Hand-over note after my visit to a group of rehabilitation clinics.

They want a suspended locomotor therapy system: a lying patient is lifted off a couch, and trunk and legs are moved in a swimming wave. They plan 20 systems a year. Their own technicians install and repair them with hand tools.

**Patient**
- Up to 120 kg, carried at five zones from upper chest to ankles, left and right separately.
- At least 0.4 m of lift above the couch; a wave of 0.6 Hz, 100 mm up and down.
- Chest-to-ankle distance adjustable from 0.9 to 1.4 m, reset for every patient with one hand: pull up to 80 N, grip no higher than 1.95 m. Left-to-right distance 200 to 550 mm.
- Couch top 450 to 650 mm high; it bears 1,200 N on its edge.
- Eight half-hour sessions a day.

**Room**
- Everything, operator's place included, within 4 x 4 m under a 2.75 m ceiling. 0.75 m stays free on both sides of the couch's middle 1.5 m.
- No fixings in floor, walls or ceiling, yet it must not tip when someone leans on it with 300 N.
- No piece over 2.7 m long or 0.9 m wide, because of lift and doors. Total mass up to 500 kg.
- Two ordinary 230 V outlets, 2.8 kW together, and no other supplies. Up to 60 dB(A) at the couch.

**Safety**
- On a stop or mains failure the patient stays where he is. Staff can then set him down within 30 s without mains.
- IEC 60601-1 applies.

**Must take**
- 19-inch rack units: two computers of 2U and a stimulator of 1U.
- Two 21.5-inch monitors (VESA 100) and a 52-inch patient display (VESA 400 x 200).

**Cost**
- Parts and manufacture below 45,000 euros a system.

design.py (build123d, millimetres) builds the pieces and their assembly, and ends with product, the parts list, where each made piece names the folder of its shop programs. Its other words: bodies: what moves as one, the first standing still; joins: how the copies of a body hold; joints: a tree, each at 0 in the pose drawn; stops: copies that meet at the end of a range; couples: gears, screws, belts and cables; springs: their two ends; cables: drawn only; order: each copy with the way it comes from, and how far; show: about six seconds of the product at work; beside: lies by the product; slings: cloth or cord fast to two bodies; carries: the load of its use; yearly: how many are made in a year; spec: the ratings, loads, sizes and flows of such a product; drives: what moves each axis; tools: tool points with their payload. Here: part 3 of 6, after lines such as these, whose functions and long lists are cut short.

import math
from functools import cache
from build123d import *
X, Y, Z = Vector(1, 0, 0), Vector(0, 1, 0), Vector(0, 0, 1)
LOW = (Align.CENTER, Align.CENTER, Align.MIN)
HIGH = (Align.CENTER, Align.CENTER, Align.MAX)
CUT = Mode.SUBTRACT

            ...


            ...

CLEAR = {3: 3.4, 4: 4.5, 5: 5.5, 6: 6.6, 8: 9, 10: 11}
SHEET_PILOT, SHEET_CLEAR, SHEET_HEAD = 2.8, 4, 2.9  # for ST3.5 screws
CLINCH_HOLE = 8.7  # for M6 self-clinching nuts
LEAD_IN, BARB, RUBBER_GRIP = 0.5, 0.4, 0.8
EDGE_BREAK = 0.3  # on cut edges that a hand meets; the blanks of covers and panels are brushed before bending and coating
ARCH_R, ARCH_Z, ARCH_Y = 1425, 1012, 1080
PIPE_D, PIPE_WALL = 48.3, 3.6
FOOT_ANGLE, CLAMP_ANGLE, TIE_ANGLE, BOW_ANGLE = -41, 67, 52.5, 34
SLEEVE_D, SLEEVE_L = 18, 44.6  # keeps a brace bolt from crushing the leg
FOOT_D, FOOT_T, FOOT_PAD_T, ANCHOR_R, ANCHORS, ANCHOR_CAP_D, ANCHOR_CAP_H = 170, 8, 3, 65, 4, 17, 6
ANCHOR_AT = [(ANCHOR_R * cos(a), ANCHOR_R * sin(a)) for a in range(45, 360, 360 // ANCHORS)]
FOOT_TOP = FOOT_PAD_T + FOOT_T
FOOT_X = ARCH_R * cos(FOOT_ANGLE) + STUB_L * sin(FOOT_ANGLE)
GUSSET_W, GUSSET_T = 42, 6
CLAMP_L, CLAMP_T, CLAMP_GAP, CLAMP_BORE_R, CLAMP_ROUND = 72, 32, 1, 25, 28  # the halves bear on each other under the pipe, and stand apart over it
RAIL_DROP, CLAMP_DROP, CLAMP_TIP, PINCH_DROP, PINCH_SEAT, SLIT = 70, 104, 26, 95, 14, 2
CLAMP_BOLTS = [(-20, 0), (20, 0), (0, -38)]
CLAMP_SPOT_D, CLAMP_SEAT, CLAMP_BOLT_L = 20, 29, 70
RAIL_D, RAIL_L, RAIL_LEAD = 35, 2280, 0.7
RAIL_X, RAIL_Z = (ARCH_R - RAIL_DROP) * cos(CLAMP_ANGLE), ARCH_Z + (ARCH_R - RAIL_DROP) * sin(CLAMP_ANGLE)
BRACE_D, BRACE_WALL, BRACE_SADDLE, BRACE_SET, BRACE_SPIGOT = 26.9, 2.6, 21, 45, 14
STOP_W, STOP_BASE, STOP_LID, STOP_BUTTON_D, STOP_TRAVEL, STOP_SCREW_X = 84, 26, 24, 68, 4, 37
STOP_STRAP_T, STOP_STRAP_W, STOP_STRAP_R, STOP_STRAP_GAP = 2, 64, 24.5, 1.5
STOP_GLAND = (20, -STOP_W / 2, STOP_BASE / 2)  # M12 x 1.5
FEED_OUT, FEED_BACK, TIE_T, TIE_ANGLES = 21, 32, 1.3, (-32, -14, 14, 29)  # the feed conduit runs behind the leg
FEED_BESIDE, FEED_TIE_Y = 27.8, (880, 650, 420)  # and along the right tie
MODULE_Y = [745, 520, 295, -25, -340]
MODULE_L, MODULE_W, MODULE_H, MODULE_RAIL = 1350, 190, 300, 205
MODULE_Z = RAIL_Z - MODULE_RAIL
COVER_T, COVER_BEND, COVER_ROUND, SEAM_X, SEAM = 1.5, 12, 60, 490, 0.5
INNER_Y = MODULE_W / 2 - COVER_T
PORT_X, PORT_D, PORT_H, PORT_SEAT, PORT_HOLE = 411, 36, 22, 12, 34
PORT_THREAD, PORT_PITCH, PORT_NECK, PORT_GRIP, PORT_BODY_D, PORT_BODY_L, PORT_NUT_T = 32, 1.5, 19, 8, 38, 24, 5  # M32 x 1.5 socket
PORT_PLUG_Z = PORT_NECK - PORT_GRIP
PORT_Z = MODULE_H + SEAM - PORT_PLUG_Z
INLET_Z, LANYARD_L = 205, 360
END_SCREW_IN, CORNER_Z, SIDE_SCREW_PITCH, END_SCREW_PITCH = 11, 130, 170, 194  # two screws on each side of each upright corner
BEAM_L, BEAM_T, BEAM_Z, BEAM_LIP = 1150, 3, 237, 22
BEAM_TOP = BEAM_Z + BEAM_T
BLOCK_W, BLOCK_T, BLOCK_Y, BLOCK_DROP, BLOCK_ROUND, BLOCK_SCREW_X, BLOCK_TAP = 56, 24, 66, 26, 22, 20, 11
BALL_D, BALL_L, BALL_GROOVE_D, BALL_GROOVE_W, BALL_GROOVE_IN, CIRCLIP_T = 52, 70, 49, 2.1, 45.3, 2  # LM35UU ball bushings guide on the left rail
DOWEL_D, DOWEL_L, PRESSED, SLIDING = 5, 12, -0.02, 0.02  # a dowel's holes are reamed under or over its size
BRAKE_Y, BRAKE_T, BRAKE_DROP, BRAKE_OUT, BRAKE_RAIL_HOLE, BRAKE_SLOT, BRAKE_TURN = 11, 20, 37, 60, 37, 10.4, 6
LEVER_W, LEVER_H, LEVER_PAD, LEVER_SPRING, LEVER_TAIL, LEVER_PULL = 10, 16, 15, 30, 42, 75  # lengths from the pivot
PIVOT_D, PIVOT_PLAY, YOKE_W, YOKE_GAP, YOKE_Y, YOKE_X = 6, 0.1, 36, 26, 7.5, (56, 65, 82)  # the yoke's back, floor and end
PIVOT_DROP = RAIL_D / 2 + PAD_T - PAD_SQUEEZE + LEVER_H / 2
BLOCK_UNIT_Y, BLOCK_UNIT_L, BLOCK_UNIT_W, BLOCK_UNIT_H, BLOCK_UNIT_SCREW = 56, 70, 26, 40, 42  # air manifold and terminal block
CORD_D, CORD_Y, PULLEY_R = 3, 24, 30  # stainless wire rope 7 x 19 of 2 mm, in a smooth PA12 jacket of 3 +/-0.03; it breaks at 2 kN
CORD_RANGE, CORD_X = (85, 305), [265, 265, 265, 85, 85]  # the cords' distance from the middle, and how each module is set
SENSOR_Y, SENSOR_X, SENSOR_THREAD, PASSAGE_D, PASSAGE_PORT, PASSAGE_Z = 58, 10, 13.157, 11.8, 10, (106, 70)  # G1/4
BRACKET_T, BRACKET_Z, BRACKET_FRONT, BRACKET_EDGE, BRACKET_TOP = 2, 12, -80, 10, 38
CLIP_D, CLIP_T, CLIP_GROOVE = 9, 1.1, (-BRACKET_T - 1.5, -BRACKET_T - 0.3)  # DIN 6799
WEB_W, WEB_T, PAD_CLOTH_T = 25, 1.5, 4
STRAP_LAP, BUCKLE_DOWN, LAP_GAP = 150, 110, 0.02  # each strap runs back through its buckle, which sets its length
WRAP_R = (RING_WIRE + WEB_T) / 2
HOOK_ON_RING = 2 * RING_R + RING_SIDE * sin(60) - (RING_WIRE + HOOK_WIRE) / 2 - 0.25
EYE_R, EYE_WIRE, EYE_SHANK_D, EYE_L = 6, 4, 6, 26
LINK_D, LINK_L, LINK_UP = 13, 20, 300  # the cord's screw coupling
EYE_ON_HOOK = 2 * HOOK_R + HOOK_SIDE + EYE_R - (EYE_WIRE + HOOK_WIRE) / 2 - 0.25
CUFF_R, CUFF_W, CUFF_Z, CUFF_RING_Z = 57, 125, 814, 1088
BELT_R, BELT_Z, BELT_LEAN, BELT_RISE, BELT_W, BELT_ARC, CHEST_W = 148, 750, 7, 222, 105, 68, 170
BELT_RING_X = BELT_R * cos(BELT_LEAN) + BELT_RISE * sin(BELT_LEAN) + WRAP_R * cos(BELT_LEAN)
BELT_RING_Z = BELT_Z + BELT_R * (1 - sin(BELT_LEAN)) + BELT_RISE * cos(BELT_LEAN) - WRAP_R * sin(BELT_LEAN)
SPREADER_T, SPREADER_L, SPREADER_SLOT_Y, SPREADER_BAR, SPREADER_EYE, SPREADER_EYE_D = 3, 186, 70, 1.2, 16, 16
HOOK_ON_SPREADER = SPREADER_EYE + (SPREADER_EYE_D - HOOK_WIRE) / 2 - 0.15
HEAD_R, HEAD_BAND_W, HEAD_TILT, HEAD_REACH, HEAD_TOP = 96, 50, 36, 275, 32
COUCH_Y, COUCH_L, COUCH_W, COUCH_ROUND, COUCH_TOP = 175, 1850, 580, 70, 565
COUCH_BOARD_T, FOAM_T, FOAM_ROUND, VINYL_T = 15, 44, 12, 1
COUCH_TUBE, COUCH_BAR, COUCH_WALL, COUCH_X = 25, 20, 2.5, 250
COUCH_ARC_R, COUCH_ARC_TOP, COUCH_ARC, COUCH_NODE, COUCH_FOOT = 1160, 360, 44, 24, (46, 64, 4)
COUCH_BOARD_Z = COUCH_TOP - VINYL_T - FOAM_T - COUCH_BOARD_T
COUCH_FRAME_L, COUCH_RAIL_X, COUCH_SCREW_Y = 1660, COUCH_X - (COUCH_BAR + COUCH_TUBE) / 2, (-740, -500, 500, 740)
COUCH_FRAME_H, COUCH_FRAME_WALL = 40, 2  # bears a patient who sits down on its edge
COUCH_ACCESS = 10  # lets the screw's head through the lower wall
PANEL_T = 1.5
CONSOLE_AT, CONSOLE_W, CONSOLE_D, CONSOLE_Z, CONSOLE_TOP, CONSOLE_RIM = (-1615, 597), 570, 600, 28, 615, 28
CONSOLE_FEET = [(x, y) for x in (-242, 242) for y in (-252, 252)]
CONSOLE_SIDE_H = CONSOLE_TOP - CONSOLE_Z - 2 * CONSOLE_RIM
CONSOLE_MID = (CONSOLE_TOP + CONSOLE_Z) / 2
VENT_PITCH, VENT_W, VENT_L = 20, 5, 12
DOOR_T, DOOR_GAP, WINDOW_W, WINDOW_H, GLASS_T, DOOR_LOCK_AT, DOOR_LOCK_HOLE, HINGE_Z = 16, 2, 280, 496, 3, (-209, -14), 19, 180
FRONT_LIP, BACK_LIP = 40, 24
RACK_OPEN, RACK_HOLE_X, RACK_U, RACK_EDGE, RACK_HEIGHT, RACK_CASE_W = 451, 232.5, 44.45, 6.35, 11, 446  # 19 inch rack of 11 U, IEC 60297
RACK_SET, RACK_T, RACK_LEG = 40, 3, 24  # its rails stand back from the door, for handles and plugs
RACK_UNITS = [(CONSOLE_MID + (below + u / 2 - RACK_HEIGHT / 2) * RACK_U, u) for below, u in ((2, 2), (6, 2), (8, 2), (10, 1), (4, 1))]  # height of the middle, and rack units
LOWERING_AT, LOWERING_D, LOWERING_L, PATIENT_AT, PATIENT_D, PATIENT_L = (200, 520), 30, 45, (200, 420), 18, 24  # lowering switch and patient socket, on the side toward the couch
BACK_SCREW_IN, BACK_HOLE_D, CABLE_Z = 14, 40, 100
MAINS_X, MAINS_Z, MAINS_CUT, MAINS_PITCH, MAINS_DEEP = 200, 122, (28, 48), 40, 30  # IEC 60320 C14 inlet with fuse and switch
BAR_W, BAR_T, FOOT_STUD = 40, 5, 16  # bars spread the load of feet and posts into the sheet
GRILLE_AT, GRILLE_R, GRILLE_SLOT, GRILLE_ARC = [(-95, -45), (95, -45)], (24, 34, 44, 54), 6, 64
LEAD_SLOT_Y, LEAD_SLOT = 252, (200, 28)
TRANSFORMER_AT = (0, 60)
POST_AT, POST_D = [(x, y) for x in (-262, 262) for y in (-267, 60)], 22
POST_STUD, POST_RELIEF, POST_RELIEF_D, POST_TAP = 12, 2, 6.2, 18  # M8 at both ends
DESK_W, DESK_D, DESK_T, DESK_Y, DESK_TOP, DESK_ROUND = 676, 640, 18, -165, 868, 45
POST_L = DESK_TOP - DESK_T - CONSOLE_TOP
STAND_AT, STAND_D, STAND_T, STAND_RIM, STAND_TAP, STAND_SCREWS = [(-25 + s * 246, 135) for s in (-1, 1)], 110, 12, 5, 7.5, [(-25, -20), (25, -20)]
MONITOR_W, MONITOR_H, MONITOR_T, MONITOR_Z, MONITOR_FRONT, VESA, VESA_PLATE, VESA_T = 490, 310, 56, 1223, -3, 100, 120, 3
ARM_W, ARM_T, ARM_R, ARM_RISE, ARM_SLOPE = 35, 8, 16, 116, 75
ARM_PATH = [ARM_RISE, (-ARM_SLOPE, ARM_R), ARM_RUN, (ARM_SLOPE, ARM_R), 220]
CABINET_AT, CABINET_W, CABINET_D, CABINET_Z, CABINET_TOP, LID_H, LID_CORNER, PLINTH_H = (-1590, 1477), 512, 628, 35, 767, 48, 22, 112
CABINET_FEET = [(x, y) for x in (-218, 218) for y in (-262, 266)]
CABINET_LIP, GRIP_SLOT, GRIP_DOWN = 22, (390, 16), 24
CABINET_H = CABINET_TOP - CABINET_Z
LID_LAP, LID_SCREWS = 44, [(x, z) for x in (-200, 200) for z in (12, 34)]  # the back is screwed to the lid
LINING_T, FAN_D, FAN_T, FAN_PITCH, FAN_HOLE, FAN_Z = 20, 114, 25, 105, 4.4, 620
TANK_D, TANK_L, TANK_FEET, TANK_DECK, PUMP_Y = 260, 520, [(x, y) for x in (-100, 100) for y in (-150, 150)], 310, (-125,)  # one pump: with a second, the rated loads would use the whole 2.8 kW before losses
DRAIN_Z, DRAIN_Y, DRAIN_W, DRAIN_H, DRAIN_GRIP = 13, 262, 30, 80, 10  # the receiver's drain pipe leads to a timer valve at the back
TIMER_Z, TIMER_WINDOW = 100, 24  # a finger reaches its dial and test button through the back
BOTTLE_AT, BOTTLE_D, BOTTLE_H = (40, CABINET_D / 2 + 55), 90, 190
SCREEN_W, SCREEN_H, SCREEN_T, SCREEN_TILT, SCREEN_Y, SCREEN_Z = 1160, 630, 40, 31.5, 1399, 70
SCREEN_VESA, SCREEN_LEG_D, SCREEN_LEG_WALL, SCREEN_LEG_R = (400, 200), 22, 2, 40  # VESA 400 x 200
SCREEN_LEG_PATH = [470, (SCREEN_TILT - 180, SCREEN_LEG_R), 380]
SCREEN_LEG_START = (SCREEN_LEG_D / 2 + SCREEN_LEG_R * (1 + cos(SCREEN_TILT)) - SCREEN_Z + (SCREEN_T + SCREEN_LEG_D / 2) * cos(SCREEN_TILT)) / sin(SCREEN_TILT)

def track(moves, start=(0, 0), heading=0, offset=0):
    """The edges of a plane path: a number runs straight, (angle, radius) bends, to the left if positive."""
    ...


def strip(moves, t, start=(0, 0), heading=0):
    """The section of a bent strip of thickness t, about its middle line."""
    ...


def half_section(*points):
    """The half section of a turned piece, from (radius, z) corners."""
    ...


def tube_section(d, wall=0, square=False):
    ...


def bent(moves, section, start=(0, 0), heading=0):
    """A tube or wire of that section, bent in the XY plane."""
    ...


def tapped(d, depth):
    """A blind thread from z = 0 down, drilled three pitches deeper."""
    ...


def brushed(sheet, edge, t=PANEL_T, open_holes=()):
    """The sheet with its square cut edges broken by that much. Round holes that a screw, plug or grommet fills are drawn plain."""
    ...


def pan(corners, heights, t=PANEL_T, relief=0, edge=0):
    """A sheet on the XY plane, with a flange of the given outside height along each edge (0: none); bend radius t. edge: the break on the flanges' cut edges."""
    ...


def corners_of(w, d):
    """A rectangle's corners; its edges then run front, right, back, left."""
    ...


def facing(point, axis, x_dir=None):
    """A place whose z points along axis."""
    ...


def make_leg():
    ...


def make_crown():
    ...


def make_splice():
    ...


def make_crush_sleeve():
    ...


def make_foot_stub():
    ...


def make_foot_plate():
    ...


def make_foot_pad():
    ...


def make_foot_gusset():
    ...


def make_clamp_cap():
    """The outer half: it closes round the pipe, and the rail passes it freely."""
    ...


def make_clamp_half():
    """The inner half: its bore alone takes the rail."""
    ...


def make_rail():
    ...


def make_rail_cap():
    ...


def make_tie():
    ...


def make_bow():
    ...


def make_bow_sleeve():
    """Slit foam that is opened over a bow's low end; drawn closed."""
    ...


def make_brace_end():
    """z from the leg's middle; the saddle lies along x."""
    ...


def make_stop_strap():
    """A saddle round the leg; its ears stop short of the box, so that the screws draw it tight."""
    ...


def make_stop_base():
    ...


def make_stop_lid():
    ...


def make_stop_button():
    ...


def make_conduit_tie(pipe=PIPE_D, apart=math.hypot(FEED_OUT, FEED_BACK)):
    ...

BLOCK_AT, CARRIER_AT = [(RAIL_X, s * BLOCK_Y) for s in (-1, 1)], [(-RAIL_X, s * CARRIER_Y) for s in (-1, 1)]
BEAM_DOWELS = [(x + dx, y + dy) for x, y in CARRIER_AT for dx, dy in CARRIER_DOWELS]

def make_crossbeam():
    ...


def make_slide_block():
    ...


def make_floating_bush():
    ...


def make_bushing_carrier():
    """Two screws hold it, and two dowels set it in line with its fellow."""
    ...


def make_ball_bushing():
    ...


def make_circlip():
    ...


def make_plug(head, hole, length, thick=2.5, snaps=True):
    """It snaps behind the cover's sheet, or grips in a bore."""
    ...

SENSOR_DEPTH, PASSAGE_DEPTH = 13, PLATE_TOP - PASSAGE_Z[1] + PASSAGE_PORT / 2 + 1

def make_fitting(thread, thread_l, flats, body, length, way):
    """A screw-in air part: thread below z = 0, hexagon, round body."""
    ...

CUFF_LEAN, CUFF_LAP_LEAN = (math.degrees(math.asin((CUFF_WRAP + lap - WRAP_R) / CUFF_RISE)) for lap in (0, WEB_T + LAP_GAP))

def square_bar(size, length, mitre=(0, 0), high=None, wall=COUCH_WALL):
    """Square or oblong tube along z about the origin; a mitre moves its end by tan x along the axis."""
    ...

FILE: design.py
@cache
def make_couch_rail():
    with BuildPart() as rail:
        add(square_bar(COUCH_TUBE, COUCH_FRAME_L, (-45, 45), COUCH_FRAME_H, COUCH_FRAME_WALL))
        with Locations(*[facing((0, 0, y), Y) for y in COUCH_SCREW_Y]):
            Hole(CLEAR[4] / 2)
            Cylinder(COUCH_ACCESS / 2, COUCH_FRAME_H, align=LOW, mode=CUT)
        chamfer(rail.edges().filter_by(GeomType.CIRCLE).group_by(Axis.Y)[-1], EDGE_BREAK)
    return rail.part


@cache
def make_couch_end_bar():
    return square_bar(COUCH_TUBE, 2 * COUCH_RAIL_X, (-45, 45), COUCH_FRAME_H, COUCH_FRAME_WALL)


def couch_outline(inset=VINYL_T):
    with BuildSketch() as outline:
        RectangleRounded(COUCH_W - 2 * inset, COUCH_L - 2 * inset, COUCH_ROUND - inset)
    return outline.sketch


COUCH_PILOT, COUCH_SCREWS = 3, [(s * COUCH_RAIL_X, y) for s in (-1, 1) for y in COUCH_SCREW_Y]


@cache
def make_couch_board():
    with BuildPart() as board:
        extrude(couch_outline(), COUCH_BOARD_T)
        with Locations(*COUCH_SCREWS):
            Hole(COUCH_PILOT / 2)
    return board.part


@cache
def make_couch_foam():
    with BuildPart() as foam:
        extrude(couch_outline(), FOAM_T)
        fillet(foam.edges().group_by(Axis.Z)[-1], FOAM_ROUND)
    return foam.part


def couch_pad(inset):
    with BuildPart() as pad:
        extrude(couch_outline(inset), COUCH_TOP - COUCH_BOARD_Z - inset)
        fillet(pad.edges().group_by(Axis.Z)[-1], FOAM_ROUND + VINYL_T - inset)
    return pad.part


@cache
def make_couch_cover():
    with BuildPart() as cover:
        add(couch_pad(0))
        add(couch_pad(VINYL_T), mode=CUT)
    return cover.part


# ---------------------------------------------------------------- Console

def rim_vent(edge):
    """The room that a vent takes in a sheet under XY, with both its rims broken."""
    with BuildPart() as vent:
        Box(VENT_W, VENT_L, PANEL_T, align=HIGH)
        if edge:
            with BuildSketch(Plane.XY.offset(-PANEL_T)):
                Rectangle(VENT_W + 2 * edge, VENT_L + 2 * edge)
            extrude(amount=edge, taper=45)
            mirror(about=Plane.XY.offset(-PANEL_T / 2))
    return vent.part


def console_pan(holes, front_vents, edge):
    rims = [(X, CONSOLE_W, CONSOLE_D), (-X, CONSOLE_W, CONSOLE_D), (-Y, CONSOLE_D, CONSOLE_W)]
    with BuildPart() as sheet:
        add(pan(corners_of(CONSOLE_W, CONSOLE_D), [CONSOLE_RIM] * 4, edge=edge))
        for out, across, span in rims[:2 + front_vents]:
            with Locations(facing(out * across / 2 + Z * (CONSOLE_RIM / 2 + 2), out, Z.cross(out))):
                with GridLocations(VENT_PITCH, 0, span // VENT_PITCH - 3, 1):
                    add(rim_vent(edge), mode=CUT)
        for places, d in holes:
            with Locations(*places):
                Cylinder(d / 2, 4 * PANEL_T, mode=CUT)
    return sheet.part


TRANSFORMER_SCREWS = [(TRANSFORMER_AT[0] + sx * 90, TRANSFORMER_AT[1] + sy * 60) for sx in (-1, 1) for sy in (-1, 1)]


@cache
def make_console_base(edge=EDGE_BREAK):
    return console_pan([(CONSOLE_FEET, CLEAR[8]), (TRANSFORMER_SCREWS, CLEAR[6])], False, edge)


def flat_bar(places):
    """Welded into a pan, over the two feet or under the two posts of one side."""
    with BuildPart() as bar:
        with BuildSketch():
            with Locations((0, (places[0][1] + places[1][1]) / 2)):
                RectangleRounded(BAR_W, places[1][1] - places[0][1] + BAR_W, 4)
            with Locations(*[(0, y) for _, y in places[:2]]):
                Circle(CLEAR[8] / 2, mode=CUT)
        extrude(amount=BAR_T)
    return bar.part


@cache
def make_console_bar():
    return flat_bar(CONSOLE_FEET)


@cache
def make_post_bar():
    return flat_bar(POST_AT)


@cache
def make_cabinet_bar():
    return flat_bar(CABINET_FEET)


FAN_SCREWS = [(sx * FAN_PITCH / 2, sy * FAN_PITCH / 2) for sx in (-1, 1) for sy in (-1, 1)]


@cache
def make_console_top(edge=EDGE_BREAK):
    """Upside down, as it is bent; with two round grilles for the fans, and a slot for the monitors' leads."""
    with BuildPart() as top:
        add(console_pan([(POST_AT, CLEAR[8]), ([(x + dx, y + dy) for x, y in GRILLE_AT for dx, dy in FAN_SCREWS], CLEAR[4])], True, edge))
        with BuildSketch():
            with Locations(*GRILLE_AT):
                for r in GRILLE_R:
                    for quarter in range(4):
                        SlotArc(Edge.make_circle(r, start_angle=90 * quarter - GRILLE_ARC / 2, end_angle=90 * quarter + GRILLE_ARC / 2), GRILLE_SLOT)
            with Locations((0, LEAD_SLOT_Y)):
                SlotOverall(*LEAD_SLOT)
        extrude(amount=PANEL_T, mode=CUT)
    return brushed(top.part, edge)


@cache
def make_slot_grommet():
    (long, wide), t = LEAD_SLOT, PANEL_T
    with BuildPart() as grommet:
        for low, high, grow in ((-2, 0, 2), (0, t, 0), (t, t + 2, 4)):
            with BuildSketch(Plane.XY.offset(low)):
                SlotOverall(long + grow, wide + grow)
                SlotOverall(long - 6, wide - 6, mode=CUT)
            extrude(amount=high - low)
    return grommet.part


SIDE_FRONT, SIDE_BACK = -CONSOLE_D / 2 + DOOR_T + DOOR_GAP, CONSOLE_D / 2 - PANEL_T
RACK_FRONT = SIDE_FRONT + RACK_SET
CONSOLE_BACK_SCREWS = [(sx * (CONSOLE_W / 2 - BACK_SCREW_IN), sy * (CONSOLE_SIDE_H / 2 - 40)) for sx in (-1, 1) for sy in (-1, 1)]

def console_side(hand, holes=()):
    """Flat on XY with y up; its front flange is at x = -hand."""
    front, back = hand * SIDE_FRONT, hand * SIDE_BACK
    left, right, half = min(front, back), max(front, back), CONSOLE_SIDE_H / 2
    with BuildPart() as side:
        add(pan([(left, -half), (right, -half), (right, half), (left, half)], [0, BACK_LIP, 0, FRONT_LIP] if hand > 0 else [0, FRONT_LIP, 0, BACK_LIP]))
        with Locations(*[facing((back, z, BACK_SCREW_IN), X) for _, z in CONSOLE_BACK_SCREWS[:2]]):
            Cylinder(SHEET_PILOT / 2, 4 * PANEL_T, mode=CUT)
        for (y, z), d in holes:
            with Locations((hand * y, z - CONSOLE_MID)):
                Hole(d / 2 + 0.2)
    return side.part


@cache
def make_console_left_side(edge=EDGE_BREAK):
    return brushed(console_side(1), edge)


@cache
def make_console_right_side(edge=EDGE_BREAK):
    return brushed(console_side(-1, [(LOWERING_AT, LOWERING_D), (PATIENT_AT, PATIENT_D)]), edge)


RACK_INSIDE = CONSOLE_W / 2 - PANEL_T
RACK_HOLES = [(RACK_INSIDE - RACK_HOLE_X, (u + 0.5 - RACK_HEIGHT / 2) * RACK_U + s * (RACK_U / 2 - RACK_EDGE)) for u in range(RACK_HEIGHT) for s in (-1, 1)]


@cache
def folded_rack_rail():
    """Its face lies on XY with y up; its leg, at x = 0, is welded to the console's side."""
    half, wide = RACK_HEIGHT * RACK_U / 2 + 4, RACK_INSIDE - RACK_OPEN / 2
    return pan([(0, -half), (wide, -half), (wide, half), (0, half)], [0, 0, 0, RACK_LEG], RACK_T)


@cache
def make_rack_rail():
    with BuildPart() as rail:
        add(folded_rack_rail())
        with Locations(*RACK_HOLES):
            Hole(3)
    return rail.part


@cache
def make_panel_unit(d, length, way):
    """A switch or socket that is put through the panel and drawn up by a nut; z = 0 is the panel's face."""
    r = d / 2
    with BuildPart() as unit:
        revolve(half_section((0, -length), (r, -length), (r, 0), (r + 4, 0), (r + 4, 3), (r + 2, 5), (way / 2, 5), (way / 2, -10), (0, -10)))
    return unit.part


@cache
def make_lowering_knob():
    with BuildPart() as knob:
        revolve(half_section((0, -10), (5, -10), (5, 5.05), (19, 5.05), (19, 10), (0, 10)))
        with BuildSketch(Plane.XY.offset(10)):
            SlotOverall(50, 11)
        extrude(amount=16)
    return knob.part


MAINS_SCREWS = [(s * MAINS_PITCH / 2, 0) for s in (-1, 1)]


def back_panel(w, low, high, middle, screws, holes, vent_z, fan_z=None):
    """Seen from behind, with y = 0 at the height middle."""
    with BuildPart() as panel:
        with BuildSketch():
            with Locations((0, (low + high) / 2 - middle)):
                RectangleRounded(w, high - low, 2)
            for places, d in ((screws, SHEET_CLEAR), *holes):
                with Locations(*places):
                    Circle(d / 2, mode=CUT)
            with Locations((0, vent_z - middle)):
                with GridLocations(VENT_PITCH, 0, 16, 1):
                    SlotOverall(70, 6, rotation=90, mode=CUT)
            if fan_z:
                with Locations((0, fan_z - middle)):
                    with GridLocations(10, 0, 9, 1):
                        Rectangle(6, FAN_D * 0.75, mode=CUT)
                    with Locations(*FAN_SCREWS):
                        Circle(CLEAR[4] / 2, mode=CUT)
            with Locations((MAINS_X, MAINS_Z - middle)):
                Rectangle(*MAINS_CUT, mode=CUT)
                with Locations(*MAINS_SCREWS):
                    Circle(SHEET_PILOT / 2, mode=CUT)
        extrude(amount=PANEL_T)
    return panel.part


CONSOLE_GROMMET, CONSOLE_PORT_AT = (-70, CABLE_Z - CONSOLE_MID), (-150, CABLE_Z - CONSOLE_MID)


@cache
def make_console_back(edge=EDGE_BREAK):
    half = CONSOLE_SIDE_H / 2 - SEAM
    panel = back_panel(CONSOLE_W, CONSOLE_MID - half, CONSOLE_MID + half, CONSOLE_MID, CONSOLE_BACK_SCREWS, [([CONSOLE_GROMMET], BACK_HOLE_D), ([CONSOLE_PORT_AT], PORT_THREAD + 0.4)], 200)
    return brushed(panel, edge)


@cache
def make_console_door(edge=EDGE_BREAK):
    """Its face lies on XY with y up, seen from behind."""
    with BuildPart() as door:
        add(pan(corners_of(CONSOLE_W, CONSOLE_SIDE_H - 2 * DOOR_GAP), [DOOR_T] * 4, edge=edge))
        with BuildSketch():
            Rectangle(WINDOW_W, WINDOW_H)
            with Locations((-DOOR_LOCK_AT[0], DOOR_LOCK_AT[1])):
                Circle(DOOR_LOCK_HOLE / 2)
        extrude(amount=PANEL_T, mode=CUT)
    return brushed(door.part, edge)


@cache
def make_slab(w, d, t):
    with BuildPart() as slab:
        Box(w, d, t, align=LOW)
    return slab.part


@cache
def make_door_lock():
    """z = 0 is the door's face."""
    r = DOOR_LOCK_HOLE / 2
    with BuildPart() as lock:
        revolve(half_section((6.05, -14), (r, -14), (r, 0), (22, 0), (22, 3), (19, 6), (6.05, 6)))
    return lock.part


TONGUE_BACK, TONGUE_T, TONGUE_SQUARE, TONGUE_L = DOOR_T + DOOR_GAP + PANEL_T + 1, 2, 7, 37  # the tongue catches behind the side's flange


@cache
def make_door_knob():
    with BuildPart() as knob:
        revolve(half_section((0, -TONGUE_BACK), (8, -TONGUE_BACK), (8, -14.05), (6, -14.05), (6, 6.05), (15, 6.05), (14, 16), (0, 17)))
        with Locations((0, 0, -TONGUE_BACK)):
            Box(TONGUE_SQUARE, TONGUE_SQUARE, TONGUE_T - 0.3, align=HIGH)
        with Locations((0, 0, -TONGUE_BACK - TONGUE_T)):
            Cylinder(2.5, 11, align=LOW, mode=CUT)
    return knob.part


@cache
def make_door_tongue():
    with BuildPart() as tongue:
        with BuildSketch():
            with Locations((-TONGUE_L / 2, 0)):
                SlotCenterToCenter(TONGUE_L, 16)
            Rectangle(TONGUE_SQUARE + 0.04, TONGUE_SQUARE + 0.04, mode=CUT)
        extrude(amount=-TONGUE_T)
    return tongue.part


@cache
def make_hinge_leaf(moving):
    """A weld-on butt hinge; its pin is z, its leaves lie on the plane x = -5."""
    s = -1 if moving else 1
    with BuildPart() as leaf:
        with Locations((-5, s * 1.5, 0)):
            Box(2, 13, 60, align=(Align.MIN, Align.MAX if moving else Align.MIN, Align.CENTER))
        Cylinder(5.2, 60, mode=CUT)
        for z, h in ((0, 29.8),) if moving else ((-22.5, 15), (22.5, 15)):
            with Locations((0, 0, z)):
                Cylinder(4.9, h)
            with Locations((-4, s * 4, z)):
                Box(2, 8, h)
        Cylinder(2.55 if moving else 2.5, 60, mode=CUT if moving else Mode.ADD)
    return leaf.part


@cache
def make_machine_foot(d, height):
    with BuildPart() as foot:
        revolve(half_section((0, -height), (d / 2, -height), (d / 2, -height / 2), (9, -height / 2 + 4), (9, 0), (4, 0), (4, FOOT_STUD), (0, FOOT_STUD)))
    return foot.part


@cache
def make_rack_unit(units, depth):
    """A 19 inch case; its ears lie on the plane y = 0."""
    h = units * RACK_U - 0.8
    with BuildPart() as unit:
        with Locations((0, 0, 0)):
            Box(RACK_CASE_W, depth, h - 2, align=(Align.CENTER, Align.MIN, Align.CENTER))
            Box(482, 3, h, align=(Align.CENTER, Align.MAX, Align.CENTER))
        with Locations((0, 2, 0)):
            Box(RACK_CASE_W - 4, depth - 4, h - 6, align=(Align.CENTER, Align.MIN, Align.CENTER), mode=CUT)
        with Locations(*[facing((sx * RACK_HOLE_X, 0, sz * (units * RACK_U / 2 - RACK_EDGE)), Y) for sx in (-1, 1) for sz in (-1, 1)]):
            Cylinder(CLEAR[6] / 2, 8, mode=CUT)
        with Locations(*[facing((x, -3, 0), -Y) for x in (-60, -30, 0, 30)]):
            Cylinder(6, 2, align=LOW)
    return unit.part


@cache
def make_transformer():
    with BuildPart() as transformer:
        Box(200, 140, 3, align=LOW)
        with GridLocations(180, 120, 2, 2):
            Hole(CLEAR[6] / 2)
        Box(160, 110, 120, align=LOW)
        Box(90, 140, 90, align=LOW)
    return transformer.part


@cache
def make_desk_post():
    r = POST_D / 2
    with BuildPart() as post:
        revolve(half_section((0, 0), (r - LEAD_IN, 0), (r, LEAD_IN), (r, POST_L), (POST_RELIEF_D / 2, POST_L), (POST_RELIEF_D / 2, POST_L + POST_RELIEF), (4, POST_L + POST_RELIEF),
                             (4, POST_L + POST_STUD - 1), (3, POST_L + POST_STUD), (0, POST_L + POST_STUD)))
        with Locations(facing((0, 0, 0), -Z)):
            add(tapped(8, POST_TAP), mode=CUT)
    return post.part


INSERT_D, INSERT_L, INSERT_HOLE, INSERT_DEPTH = 13, 12, 11, 13.5
DESK_SCREWS = [(x + dx, y + dy) for x, y in STAND_AT for dx, dy in STAND_SCREWS]


def desk_outline():
    with BuildSketch() as outline:
        with Locations((0, DESK_Y)):
            RectangleRounded(DESK_W, DESK_D, DESK_ROUND)
    return outline.sketch


@cache
def make_desk():
    with BuildPart() as desk:
        extrude(desk_outline(), DESK_T)
        with Locations(*POST_AT):
            Cylinder(INSERT_HOLE / 2, INSERT_DEPTH, align=LOW, mode=CUT)
        with Locations(*DESK_SCREWS):
            Hole(CLEAR[5] / 2)
    return desk.part


@cache
def make_desk_insert():
    with BuildPart() as insert:
        extrude(tube_section(INSERT_D, INSERT_D / 2 - 4), INSERT_L)
    return insert.part


@cache
def make_stand_base():
    r = STAND_D / 2
    with BuildPart() as base:
        revolve(half_section((0, 0), (r, 0), (r, STAND_RIM), (r - 12, STAND_T), (0, STAND_T)))
        with Locations(*[facing((x, y, 0), -Z) for x, y in STAND_SCREWS]):
            add(tapped(5, STAND_TAP), mode=CUT)
    return base.part


@cache
def make_stand_arm():
    with BuildPart() as arm:
        extrude(strip(ARM_PATH, ARM_T), ARM_W / 2, both=True)
    return arm.part


@cache
def make_vesa_plate():
    with BuildPart() as plate:
        with BuildSketch():
            RectangleRounded(VESA_PLATE, VESA_PLATE, 8)
            with GridLocations(VESA, VESA, 2, 2):
                Circle(CLEAR[4] / 2, mode=CUT)
        extrude(amount=VESA_T)
    return plate.part


@cache
def make_display(w, h, t, bezel, vesa, screw, chin=0):
    """The housing of a display: its face is z = 0, its VESA holes are in the back."""
    with BuildPart() as case:
        with BuildSketch():
            RectangleRounded(w, h, 4)
        extrude(amount=-22)
        with BuildSketch(Plane.XY.offset(-22)):
            RectangleRounded(0.7 * w, 0.7 * h, 20)
        with BuildSketch(Plane.XY.offset(-t)):
            RectangleRounded(0.6 * w, 0.55 * h, 20)
        loft()
        if chin:
            with Locations((0, -h / 2, -4)):
                Box(chin, 30, 18, align=HIGH)
        Box(w - 2 * bezel, h - 2 * bezel, 20, align=HIGH, mode=CUT)
        with Locations((0, 0, -t)):
            with GridLocations(*vesa, 2, 2):
                Cylinder(screw / 2, 12, align=LOW, mode=CUT)
    return case.part


@cache
def make_keyboard():
    with BuildPart() as keyboard:
        with BuildSketch():
            RectangleRounded(276, 106, 5)
        extrude(amount=8)
        with BuildSketch(Plane.XY.offset(8)):
            with GridLocations(19, 19, 14, 5):
                Rectangle(16, 16)
        extrude(amount=3)
    return keyboard.part


@cache
def make_mouse():
    with BuildPart() as mouse:
        for z, w, length, y in ((0, 30, 52, 0), (10, 32, 54, 0), (24, 26, 43, -4), (33, 14, 24, -9), (36, 4, 7, -11)):
            with BuildSketch(Plane.XY.offset(z)):
                with Locations((0, y)):
                    Ellipse(w, length)
        loft()
    return mouse.part


# ---------------------------------------------------------------- Compressor cabinet

CABINET_BACK_SCREWS = [(sx * (CABINET_W / 2 - BACK_SCREW_IN), sy * (CABINET_H / 2 - 50)) for sx in (-1, 1) for sy in (-1, 1)]
CABINET_MID = (CABINET_TOP + CABINET_Z) / 2
CABINET_INNER = CABINET_D - 2 * PANEL_T
CABINET_GROMMET, LID_LAP_SCREWS = (-150, CABLE_Z - CABINET_MID), [(x, CABINET_H / 2 + z) for x, z in LID_SCREWS]


@cache
def make_cabinet_side(edge=EDGE_BREAK):
    """Alike left and right: both upright flanges are drilled for the back."""
    with BuildPart() as side:
        add(pan(corners_of(CABINET_INNER, CABINET_H), [CABINET_LIP] * 4, edge=edge))
        with Locations(*[facing((0, z, BACK_SCREW_IN), X) for _, z in CABINET_BACK_SCREWS[:2]]):
            Hole(SHEET_PILOT / 2)
    return side.part


@cache
def make_cabinet_base(edge=EDGE_BREAK):
    with BuildPart() as base:
        add(pan(corners_of(CABINET_W - 4 * PANEL_T, CABINET_INNER - 2 * PANEL_T - 1), [CABINET_LIP] * 4, edge=edge))
        for places, d in ((CABINET_FEET, CLEAR[8]), (TANK_FEET, CLEAR[6])):
            with Locations(*places):
                Hole(d / 2)
    return base.part


@cache
def make_cabinet_front(edge=EDGE_BREAK):
    h = CABINET_H - PLINTH_H - 1
    with BuildPart() as front:
        with BuildSketch():
            RectangleRounded(CABINET_W, h, 2)
            with Locations((0, h / 2 - GRIP_DOWN)):
                RectangleRounded(*GRIP_SLOT, 2, mode=CUT)
        extrude(amount=PANEL_T)
    return brushed(front.part, edge)


@cache
def make_cabinet_plinth(edge=EDGE_BREAK):
    with BuildPart() as plinth:
        with BuildSketch():
            RectangleRounded(CABINET_W, PLINTH_H, 2)
        extrude(amount=PANEL_T)
    return brushed(plinth.part, edge)


@cache
def make_cabinet_back(edge=EDGE_BREAK):
    panel = back_panel(CABINET_W, CABINET_Z, CABINET_TOP + LID_LAP, CABINET_MID, CABINET_BACK_SCREWS + LID_LAP_SCREWS, [([CABINET_GROMMET], BACK_HOLE_D), ([(0, TIMER_Z - CABINET_MID)], TIMER_WINDOW)], 250, FAN_Z)
    return brushed(panel, edge, open_holes=[TIMER_WINDOW])


@cache
def make_cabinet_lid(edge=EDGE_BREAK):
    """Upside down, as it is bent."""
    w, d, c = CABINET_W / 2 - 3, CABINET_INNER / 2, LID_CORNER
    with BuildPart() as lid:
        add(pan([(c - w, -d), (w - c, -d), (w, c - d), (w, d), (-w, d), (-w, c - d)], [LID_H] * 6, relief=0.8, edge=edge))
        with Locations(*[facing((x, d, LID_H - z), Y) for x, z in LID_SCREWS]):
            Cylinder(SHEET_PILOT / 2, 4 * PANEL_T, mode=CUT)
    return lid.part


@cache
def make_side_lining():
    return make_slab(CABINET_INNER - 60, CABINET_H - 60, LINING_T)


@cache
def make_front_lining():
    return make_slab(CABINET_W - 60, CABINET_H - PLINTH_H - 12, LINING_T)


@cache
def make_lid_lining():
    return make_slab(CABINET_W - 60, CABINET_INNER - 60, LINING_T)


PUMP_FEET = [(sx * 95, sy * 45) for sx in (-1, 1) for sy in (-1, 1)]
RISER_D, RISER_H, RISER_TOP, REGULATOR_X = 26, 110, 24, 45


@cache
def make_tank():
    """A lying receiver with feet, drain pipe, inlet, a deck for the pump, and a riser with three G1/4 ports."""
    axis = TANK_D / 2 + 25
    with BuildPart() as tank:
        for y in (TANK_FEET[0][1], TANK_FEET[1][1]):
            with Locations((0, y, 0)):
                Box(230, 40, 3, align=LOW)
                Box(150, 4, TANK_DECK - 3, align=LOW)
        with Locations((0, 0, TANK_DECK)):
            Box(240, 420, 3, align=HIGH)
        with Locations(*[facing((0, y / 2, axis), -X) for y in PUMP_Y]):
            Cylinder(8, TANK_D / 2 + 14, align=LOW)
        with Locations((0, 0, DRAIN_Z - 9)):
            Cylinder(9, axis - DRAIN_Z, align=LOW)
        with Locations(facing((0, 0, DRAIN_Z), Y)):
            Cylinder(SENSOR_THREAD / 2, DRAIN_Y + DRAIN_GRIP, align=LOW)
        for wall, mode in ((0, Mode.ADD), (3, CUT)):
            with BuildSketch(Plane.XY.offset(axis)):
                RectangleRounded(TANK_D - 2 * wall, TANK_L - 2 * wall, 80 - wall)
                split(bisect_by=Plane.YZ)
            revolve(axis=Axis((0, 0, axis), Y), mode=mode)
            with Locations((0, 0, axis + TANK_D / 2 - 2 - wall)):
                Cylinder(RISER_D / 2 - 3 * wall, TANK_DECK + RISER_H + RISER_TOP + 2 - axis - TANK_D / 2 - 2 * wall, align=LOW, mode=mode)
        with Locations(facing((0, 0, TANK_DECK + RISER_H), X)):
            Cylinder(SENSOR_THREAD / 2, 2 * RISER_D, mode=CUT)
        with Locations((0, 0, TANK_DECK + RISER_H + RISER_TOP)):
            Cylinder(SENSOR_THREAD / 2, SENSOR_DEPTH, align=HIGH, mode=CUT)
        with Locations(*TANK_FEET):
            Cylinder(CLEAR[6] / 2, 3, align=LOW, mode=CUT)
        with Locations(*[(x, y + at, TANK_DECK) for x, y in PUMP_FEET for at in PUMP_Y]):
            Cylinder(CLEAR[6] / 2, 3, align=HIGH, mode=CUT)
    return tank.part


@cache
def make_pump():
    """An oil-free twin piston pump on rubber feet with M6 studs; its motor lies along x."""
    with BuildPart() as pump:
        with Locations(*PUMP_FEET):
            Cylinder(12, 40, align=LOW)
            Cylinder(3, 12, align=HIGH)
        with Locations((0, 0, 85)):
            Cylinder(62, 250, rotation=(0, 90, 0))
            with GridLocations(180, 0, 2, 1):
                Cylinder(70, 64, rotation=(0, 90, 0))
                Box(62, 84, 110, align=LOW)
        with Locations((0, 0, 195)):
            Box(250, 96, 22, align=LOW)
        with Locations((0, 0, 217)):
            with GridLocations(0, 16, 1, 6):
                Box(250, 4, 8, align=LOW)
    return pump.part


@cache
def make_regulator():
    """Bowl, body and knob; the origin lies on the line of its ports."""
    with BuildPart() as regulator:
        revolve(half_section((0, -90), (14, -90), (20, -80), (20, -20), (24, -20), (24, 20), (15, 20), (15, 55), (0, 55)))
        with Locations(facing((0, 0, 0), X)):
            Cylinder(SENSOR_THREAD / 2, REGULATOR_X - 5, align=HIGH)
            Cylinder(8, 40, align=LOW)
    return regulator.part


@cache
def make_drain_valve():
    """Body, coil and timer; the origin is the mouth of its inlet, and its outlet is toward +x."""
    with BuildPart() as valve:
        with Locations((0, DRAIN_W / 2, -10)):
            Box(DRAIN_W, DRAIN_W, DRAIN_H, align=LOW)
        with Locations(facing((0, DRAIN_W / 2, 0), X)):
            Cylinder(5, DRAIN_W, align=LOW)
        with Locations(facing((0, 0, 0), Y)):
            Cylinder(SENSOR_THREAD / 2, DRAIN_GRIP + 2, align=LOW, mode=CUT)
    return valve.part


@cache
def make_bottle():
    r, shoulder = BOTTLE_D / 2, BOTTLE_H - 40
    with BuildPart() as bottle:
        revolve(half_section((0, 0), (r, 0), (r, shoulder), (18, BOTTLE_H - 18), (18, BOTTLE_H), (16, BOTTLE_H), (16, BOTTLE_H - 19), (r - 1.5, shoulder - 1), (r - 1.5, 1.5), (0, 1.5)))
    return bottle.part


@cache
def make_pressure_switch():
    """The origin lies on the line of its nipple."""
    with BuildPart() as switch:
        with Locations((0, 0, 15)):
            Box(48, 56, 70)
        with Locations(facing((0, 0, 0), X)):
            Cylinder(SENSOR_THREAD / 2, REGULATOR_X - 5, align=LOW)
    return switch.part


@cache
def make_mains_inlet():
    """z = 0 is the panel's face; socket below, rocker above."""
    with BuildPart() as inlet:
        with BuildSketch():
            RectangleRounded(MAINS_PITCH + 10, MAINS_CUT[1] + 8, 4)
            with GridLocations(MAINS_PITCH, 0, 2, 1):
                Circle(SHEET_CLEAR / 2, mode=CUT)
        extrude(amount=3)
        Box(MAINS_CUT[0] - 0.8, MAINS_CUT[1] - 0.8, MAINS_DEEP, align=HIGH)
        with Locations((0, 15, 3)):
            Box(18, 11, 4, align=LOW)
        with Locations((0, -13, 3)):
            Box(24, 16, 17, align=HIGH, mode=CUT)
    return inlet.part


@cache
def make_mains_plug():
    """CEE 7/7; its cord leaves at the origin."""
    with BuildPart() as plug:
        revolve(half_section((0, 0), (7, 0), (9, 16), (18, 28), (18, 48), (0, 48)))
        with Locations((0, 0, 48)):
            with GridLocations(19, 0, 2, 1):
                Cylinder(2.4, 19, align=LOW)
    return plug.part


@cache
def make_earth_stud():
    with BuildPart() as stud:
        revolve(half_section((0, 0), (3.25, 0), (3.25, 1), (2.5, 1), (2.5, 12), (0, 12)))
    return stud.part


@cache
def make_fan():
    with BuildPart() as fan:
        with BuildSketch():
            RectangleRounded(120, 120, 6)
            Circle(FAN_D / 2, mode=CUT)
            with GridLocations(FAN_PITCH, FAN_PITCH, 2, 2):
                Circle(FAN_HOLE / 2, mode=CUT)
            Circle(22)
            with PolarLocations(39, 7):
                Rectangle(40, 14)
        extrude(amount=FAN_T)
    return fan.part


# ---------------------------------------------------------------- Patient screen

SCREEN_SCREW_UP = [SCREEN_H / 2 + s * SCREEN_VESA[1] / 2 for s in (-1, 1)]
SCREEN_LEG_RUNS = track(SCREEN_LEG_PATH, (SCREEN_LEG_PATH[0], 0), 180)


def screen_leg_holes():
    """Where the VESA screws cross the leg's slanted run, and their direction."""
    run = SCREEN_LEG_RUNS[-1]
    return [run @ 0 + (run % 0) * (s - SCREEN_LEG_START) for s in SCREEN_SCREW_UP], (run % 0).rotate(Axis.Z, -90)


@cache
def make_screen_leg():
    places, way = screen_leg_holes()
    with BuildPart() as leg:
        add(bent(SCREEN_LEG_PATH, tube_section(SCREEN_LEG_D, SCREEN_LEG_WALL), (SCREEN_LEG_PATH[0], 0), 180))
        with Locations(*[facing(p, way) for p in places]):
            Cylinder(CLEAR[6] / 2, 2 * SCREEN_LEG_D, mode=CUT)
    return leg.part


# ---------------------------------------------------------------- Standard parts

@cache
def make_cap_screw(d, length):
    head, key = {3: (5.5, 2.5), 4: (7, 3), 5: (8.5, 4), 6: (10, 5), 8: (13, 6), 10: (16, 8)}[d]
    with BuildPart() as screw:
        revolve(half_section((0, -length), (d / 2, -length), (d / 2, 0), (head / 2, 0), (head / 2, d), (0, d)))
        with BuildSketch(Plane.XY.offset(d)):
            RegularPolygon(key / 2, 6, major_radius=False)
        extrude(amount=-0.55 * d, mode=CUT)
    return screw.part


@cache
def make_round_screw(d, length, head, high):
    """Button and pan heads."""
    with BuildPart() as screw:
        revolve(half_section((0, -length), (d / 2, -length), (d / 2, 0), (head / 2, 0), (head / 2, 0.35 * high), (0.28 * head, high), (0, high)))
    return screw.part


@cache
def make_pin(d, length, align=LOW):
    with BuildPart() as pin:
        Cylinder(d / 2, length, align=align)
    return pin.part


@cache
def make_nut(d, flats, high):
    with BuildPart() as nut:
        with BuildSketch():
            RegularPolygon(flats / 2, 6, major_radius=False)
            Circle(d / 2, mode=CUT)
        extrude(amount=high)
    return nut.part


@cache
def make_sleeve(outer, inner, length):
    with BuildPart() as sleeve:
        extrude(tube_section(outer, (outer - inner) / 2), length)
    return sleeve.part


@cache
def make_clinch_nut():
    with BuildPart() as nut:
        revolve(half_section((3, -0.9), (CLINCH_HOLE / 2, -0.9), (CLINCH_HOLE / 2, 0), (5.5, 0), (5.5, 4), (3, 4)))
    return nut.part


@cache
def make_o_ring(inner, cord):
    with BuildPart() as ring:
        Torus((inner + cord) / 2, cord / 2)
    return ring.part


@cache
def make_stop_nut(d, flats, high, overall):
    """With a nylon insert."""
    with BuildPart() as nut:
        add(make_nut(d, flats, high))
        revolve(half_section((d / 2, high), (0.47 * flats, high), (0.4 * flats, overall), (d / 2, overall)))
    return nut.part


@cache
def make_e_clip():
    with BuildPart() as clip:
        with BuildSketch():
            Circle(9.25)
            Circle(CLIP_D / 2, mode=CUT)
            Rectangle(10, 7.6, align=(Align.MIN, Align.CENTER), mode=CUT)
        extrude(amount=CLIP_T)
    return clip.part


@cache
def make_cable_gland():
    with BuildPart() as gland:
        add(make_fitting(12, 8, 15, 12, 22, 6))
        revolve(half_section((3, 6), (8.4, 6), (8.4, 16), (6, 22), (3, 22)))
        Hole(3)
    return gland.part


# ---------------------------------------------------------------- Places

SIDES, UPRIGHT = [Rot(0, 0, 0), Rot(0, 0, 180)], Rot(90, 0, 0)
ALONG_X, ALONG_Y = facing((0, 0, 0), X, Y), facing((0, 0, 0), Y, X)
ARCHES = [Pos(0, y, ARCH_Z) for y in (ARCH_Y, -ARCH_Y)]
LEGS = [arch * side * Rot(90, 0, 0) for arch in ARCHES for side in SIDES]  # head right, head left, foot right, foot left
FEET = [Pos(0, y, 0) * side * Pos(FOOT_X, 0, 0) for y in (ARCH_Y, -ARCH_Y) for side in SIDES]
CLAMPS = [leg * Rot(0, 0, CLAMP_ANGLE - 90) * Pos(0, ARCH_R, 0) for leg in LEGS]
CLAMP_HALVES, CLAMP_CAPS = ([clamp * Rot(0, turn + more, 0) for clamp, turn in zip(CLAMPS, (0, 180, 180, 0))] for more in (0, 180))  # toward the other arch, and away from it
BOLTED, NUTTED = CLAMP_HALVES[:2] + CLAMP_CAPS[2:], CLAMP_CAPS[:2] + CLAMP_HALVES[2:]  # all bolts go in from the foot end
BRACE_ENDS = [side * facing((ARCH_R * cos(a), s * ARCH_Y, ARCH_Z + ARCH_R * sin(a)), -s * Y, (-sin(a), 0, cos(a))) for side in SIDES for a in (TIE_ANGLE, BOW_ANGLE) for s in (1, -1)]
SLEEVES = [leg * Rot(0, 0, a) * Pos(ARCH_R, 0, 0) for leg in LEGS for a in (TIE_ANGLE, BOW_ANGLE)]
BOW_MID, TIE_X, TIE_Z = (TIE_ANGLE + BOW_ANGLE) / 2, ARCH_R * cos(TIE_ANGLE), ARCH_Z + ARCH_R * sin(TIE_ANGLE)
BOWS = [side * facing((ARCH_R * cos(BOW_ANGLE), 0, ARCH_Z + ARCH_R * sin(BOW_ANGLE)), (cos(BOW_MID), 0, sin(BOW_MID)), Y) for side in SIDES]
STOP = Pos(ARCH_R - 0.2, ARCH_Y, ARCH_Z)
STOP_BOX = STOP * facing((0, -PIPE_D / 2, 0), -Y, X)
MODULES = [Pos(0, y, MODULE_Z) for y in MODULE_Y]
AXES = [module * side * Pos(-x, 0, 0) for module, x in zip(MODULES, CORD_X) for side in SIDES]  # left, right in each module
CORNERS = [side * Pos(0, 0, CORNER_Z) * Rot(flip, 0, 0) * Pos(MODULE_L / 2 - COVER_T, INNER_Y, 0) for side in SIDES for flip in (0, 180)]
BRAKES = [module * Pos(-RAIL_X, BRAKE_Y, MODULE_RAIL) for module in MODULES]
LEVERS = [brake * Pos(-LEVER_PAD, 0, -PIVOT_DROP) for brake in BRAKES]
PULLS = [lever * Pos(LEVER_PULL, YOKE_Y, 0) for lever in LEVERS]
CARRIERS = [module * Pos(x, y, MODULE_RAIL) * UPRIGHT for module in MODULES for x, y in CARRIER_AT]
PORTS = [module * side * Pos(PORT_X, 0, 0) for module in MODULES for side in SIDES[::-1]]  # left, right in each module
FREE_END = facing((BLOCK_UNIT_L / 2 + 3, 0, 32), X)  # of the last module's manifold and terminal block, where air main and CAN pair end
LINKS = [(1, 3), (2, 4), (5, 7), (6, 8)]  # the ports that each conduit loop joins
LINKED = [k for link in LINKS for k in link]
SPARE_PORTS = [k for k in range(len(PORTS)) if k not in LINKED]
ELBOWS = [PORTS[k] * facing((0, 0, PORT_Z + PORT_PLUG_Z + PORT_H - PORT_SEAT), -Y, Z) for k in LINKED]
INLETS = [module * facing((MODULE_L / 2, 0, INLET_Z), X, -Z) for module in MODULES]
TRUNK = [Pos(0, y, 0) * side * Pos(-BELT_RING_X, 0, BELT_RING_Z) * Rot(0, -BELT_LEAN, 0) for y in MODULE_Y[:3] for side in SIDES]
CUFFS = [Pos(at.position.X, at.position.Y, 0) for at in (axis * Pos(0, CORD_Y, 0) for axis in AXES[6:])]
HANGS = TRUNK + [cuff * Pos(0, 0, CUFF_RING_Z) for cuff in CUFFS]  # where each strap turns round its bar
HOOKS = [hang * Pos(0, 0, HOOK_ON_SPREADER if k < 2 else HOOK_ON_RING) for k, hang in enumerate(HANGS)]
LAP_OFF = WRAP_R - (WEB_T + LAP_GAP) / 2
TRUNK_BUCKLES = [Pos(0, y, 0) * hang * Pos(LAP_OFF, 0, -BUCKLE_DOWN) for k, hang in enumerate(TRUNK) for y in ((SPREADER_SLOT_Y, -SPREADER_SLOT_Y) if k < 2 else (0,))]
CUFF_BUCKLES = [hang * Rot(0, CUFF_LAP_LEAN, 0) * Pos(-LAP_OFF, 0, -BUCKLE_DOWN) for hang in HANGS[6:]]
HEAD_REST = Pos(0, MODULE_Y[0] + SPREADER_SLOT_Y, BELT_RING_Z - HEAD_TOP) * Rot(HEAD_TILT, 0, 0) * Pos(0, 0, -HEAD_REACH)
COUCH = Pos(0, COUCH_Y, 0)
COUCH_ARCS = [COUCH * facing((s * COUCH_X, 0, COUCH_ARC_TOP), X * d, Y * d) for s in (-1, 1) for d in (1, -1)]  # each arc, seen from both ends
CONSOLE, CABINET = Pos(*CONSOLE_AT, 0), Pos(*CABINET_AT, 0)
DOOR = CONSOLE * facing((0, -CONSOLE_D / 2, CONSOLE_MID), Y, -X)
DOOR_LOCK = CONSOLE * facing((DOOR_LOCK_AT[0], -CONSOLE_D / 2, CONSOLE_MID + DOOR_LOCK_AT[1]), -Y, X)
HINGES = [CONSOLE * Pos(CONSOLE_W / 2 + 5, SIDE_FRONT - DOOR_GAP / 2, CONSOLE_MID + s * HINGE_Z) for s in (-1, 1)]
RACK = [CONSOLE * Pos(0, RACK_FRONT, z) for z, _ in RACK_UNITS]
LOWERING, PATIENT = (CONSOLE * facing((CONSOLE_W / 2, y, z), X, Y) for y, z in (LOWERING_AT, PATIENT_AT))
CONSOLE_BACK = CONSOLE * facing((0, SIDE_BACK, CONSOLE_MID), Y, -X)
MAIN_CHECK_AT = (3 - CONSOLE_PORT_AT[0], SIDE_BACK - PORT_BODY_L / 2)
STANDS = [CONSOLE * Pos(x, y, DESK_TOP) for x, y in STAND_AT]
MONITORS = [stand * facing((0, MONITOR_FRONT, MONITOR_Z - DESK_TOP), -Y, X) for stand in STANDS]
CABINET_SIDES = [CABINET * side * facing((-CABINET_W / 2, 0, CABINET_MID), X, Y) for side in SIDES]
CABINET_BACK = CABINET * facing((0, CABINET_INNER / 2, CABINET_MID), Y, -X)
CABINET_FLOOR = CABINET * Pos(0, 0, CABINET_Z + 2 * PANEL_T)
CABINET_LID = CABINET * Pos(0, 0, CABINET_TOP + LID_H) * Rot(0, 180, 0)
SOCKETS_AT = [(PORTS[k] * Pos(0, 0, PORT_Z), BEAM_T) for k in LINKED] + [(INLETS[0] * Pos(0, 0, -COVER_T), COVER_T), (CONSOLE_BACK * Pos(*CONSOLE_PORT_AT, 0) * Rot(0, 0, -90), PANEL_T)]  # shoulder, and the sheet on it
FANS = [*[CONSOLE * Pos(x, y, CONSOLE_TOP - PANEL_T) for x, y in GRILLE_AT], CABINET_BACK * Pos(0, FAN_Z - CABINET_MID, 0)]
MAINS = [back * Pos(MAINS_X, MAINS_Z - middle, PANEL_T) for back, middle in ((CONSOLE_BACK, CONSOLE_MID), (CABINET_BACK, CABINET_MID))]

MAINS_PLUGS = [CONSOLE * facing((40, CONSOLE_D / 2 + 170, 18), X, Y), CABINET * facing((40, CABINET_D / 2 + 130, 18), X, Y)]
EARTHS = {"Console base-1": CONSOLE * Pos(-160, 220, CONSOLE_Z + PANEL_T), "Console back-1": MAINS[0] * facing((0, 90, -PANEL_T), -Z), "Console door-1": DOOR * Pos(-190, -210, PANEL_T),
          "Cabinet base-1": CABINET_FLOOR * Pos(-160, 240, 0), "Cabinet back-1": MAINS[1] * facing((0, 90, -PANEL_T), -Z), "Cabinet lid-1": CABINET_LID * Pos(238, 200, PANEL_T)}
SCREEN = Pos(0, SCREEN_Y, SCREEN_Z) * Rot(SCREEN_TILT, 0, 0) * Pos(0, SCREEN_H / 2, 0)
SCREEN_LEG_Y = SCREEN_Y + SCREEN_LEG_START * cos(SCREEN_TILT) + (SCREEN_T + SCREEN_LEG_D / 2 + SCREEN_LEG_R) * sin(SCREEN_TILT)
SCREEN_LEGS = [Pos(s * SCREEN_VESA[0] / 2, SCREEN_LEG_Y, SCREEN_LEG_D / 2) * ALONG_X for s in (-1, 1)]
LEG_PLUGS = [at * end for at in SCREEN_LEGS for end in (facing(SCREEN_LEG_RUNS[0] @ 0, X), facing(SCREEN_LEG_RUNS[-1] @ 1, SCREEN_LEG_RUNS[-1] % 1))]


def spot(place, x=0, y=0, z=0):
    return (place * Pos(x, y, z)).position


def way(place, direction):
    return spot(place, *direction) - place.position


CORD_EXITS = [spot(axis, 0, CORD_Y, BRACKET_Z + BRACKET_T / 2) for axis in AXES]
CORD_ENDS = [spot(hook, z=EYE_ON_HOOK + EYE_L) for hook in HOOKS]
CORD_WAYS = [(end - exit).normalized() for exit, end in zip(CORD_EXITS, CORD_ENDS)]
CORD_LINKS = [end - down * LINK_UP for end, down in zip(CORD_ENDS, CORD_WAYS)]

if __name__ == "__main__":
    sheet_screw, floor_bolt = make_round_screw(3.5, 9.5, 6.6, SHEET_HEAD), make_round_screw(6, 16, 10.5, 3.3)
    nut_8, stop_nut_6, stop_nut_8 = make_nut(8, 13, 6.8), make_stop_nut(6, 10, 5.2, 7), make_stop_nut(8, 13, 6.8, 9.2)
    monitor, screen = (MONITOR_W, MONITOR_H), (SCREEN_W, SCREEN_H)
    assembly = Compound(children=[
        *[at * make_leg() for at in LEGS],  # Leg
        *[at * make_crown() for at in LEGS[::2]],  # Crown
        *[at * make_splice() for at in LEGS],  # Splice
        *[at * make_crush_sleeve() for at in SLEEVES],  # Crush sleeve
        *[at * Rot(0, 0, FOOT_ANGLE) * facing((ARCH_R, 0, 0), -Y, X) * make_foot_stub() for at in LEGS],  # Foot stub
        *[at * Pos(0, 0, FOOT_PAD_T) * make_foot_plate() for at in FEET],  # Foot plate
        *[at * Pos(PIPE_D / 2 / cos(FOOT_ANGLE), GUSSET_T / 2, FOOT_TOP) * UPRIGHT * make_foot_gusset() for at in FEET],  # Foot gusset
        *[at * make_foot_pad() for at in FEET],  # Foot pad
        *[at * Pos(x, y, FOOT_TOP) * make_plug(ANCHOR_CAP_D, CLEAR[10], FOOT_T - 1, ANCHOR_CAP_H, False) for at in FEET for x, y in ANCHOR_AT],  # Anchor cap
        *[at * make_clamp_half() for at in CLAMP_HALVES],  # Clamp half
        *[at * make_clamp_cap() for at in CLAMP_CAPS],  # Clamp cap
        *[at * Pos(x, y, CLAMP_SEAT) * make_cap_screw(8, CLAMP_BOLT_L) for at in BOLTED for x, y in CLAMP_BOLTS],  # Clamp bolt
        *[at * Pos(-x, y, CLAMP_SEAT) * stop_nut_8 for at in NUTTED for x, y in CLAMP_BOLTS],  # Clamp nut
        *[at * facing((PINCH_SEAT, -PINCH_DROP, CLAMP_T / 2), X) * make_cap_screw(6, 30) for at in CLAMP_HALVES],  # Pinch screw
        *[Pos(s * RAIL_X, 0, RAIL_Z) * ALONG_Y * make_rail() for s in (-1, 1)],  # Rail
        *[facing((s * RAIL_X, e * RAIL_L / 2, RAIL_Z), e * Y) * make_rail_cap() for e in (1, -1) for s in (-1, 1)],  # Rail cap
        *[side * Pos(TIE_X, 0, TIE_Z) * ALONG_Y * make_tie() for side in SIDES],  # Tie
        *[at * make_bow() for at in BOWS],  # Bow
        *[at * Rot(0, turn, 0) * make_bow_sleeve() for at in BOWS for turn in (0, 180)],  # Bow sleeve
        *[at * make_brace_end() for at in BRACE_ENDS],  # Brace end
        *[at * facing((0, 0, -SLEEVE_L / 2), -Z) * make_cap_screw(10, 70) for at in BRACE_ENDS],  # Brace bolt
        STOP * make_stop_strap(),  # Stop strap-1
        STOP_BOX * make_stop_base(),  # Stop base-1
        STOP_BOX * Pos(0, 0, STOP_BASE) * make_stop_lid(),  # Stop lid-1
        STOP_BOX * Pos(0, 0, STOP_BASE + STOP_LID) * make_stop_button(),  # Stop button-1
        *[STOP * facing((s * STOP_SCREW_X, STOP_STRAP_T + STOP_STRAP_GAP - PIPE_D / 2, 0), Y) * make_cap_screw(4, 12) for s in (-1, 1)],  # Stop screw
        *[LEGS[0] * Rot(0, 0, a) * facing((ARCH_R, 0, 0), -Y, X) * Rot(0, 0, -90 - math.degrees(math.atan2(FEED_BACK, FEED_OUT))) * make_conduit_tie() for a in TIE_ANGLES],  # Conduit tie
        *[facing((TIE_X, y, TIE_Z), Y, -Z) * make_conduit_tie(BRACE_D, FEED_BESIDE) for y in FEED_TIE_Y],  # Feed tie
        STOP_BOX * facing(STOP_GLAND, -Y) * make_cable_gland(),  # Stop gland-1

        *[at * Pos(0, 0, BEAM_Z) * make_crossbeam() for at in MODULES],  # Crossbeam
        *[at * facing((x, y, MODULE_RAIL), Y * y, -X * y) * make_slide_block() for at in MODULES for x, y in BLOCK_AT],  # Slide block
        *[at * facing((x, y, MODULE_RAIL), Y * y, X) * Pos(0, 0, BLOCK_T / 2) * make_floating_bush() for at in MODULES for x, y in BLOCK_AT],  # Floating bush
        *[at * make_bushing_carrier() for at in CARRIERS],  # Bushing carrier
        *[at * make_ball_bushing() for at in CARRIERS],  # Ball bushing
        *[at * Pos(0, 0, s * (BALL_GROOVE_IN + BALL_GROOVE_W) / 2) * make_circlip() for at in CARRIERS for s in (1, -1)],  # Bushing circlip
        *[at * Pos(x, y, BEAM_TOP - DOWEL_L) * make_pin(DOWEL_D, DOWEL_L) for at in MODULES for x, y in BEAM_DOWELS],  # Carrier dowel
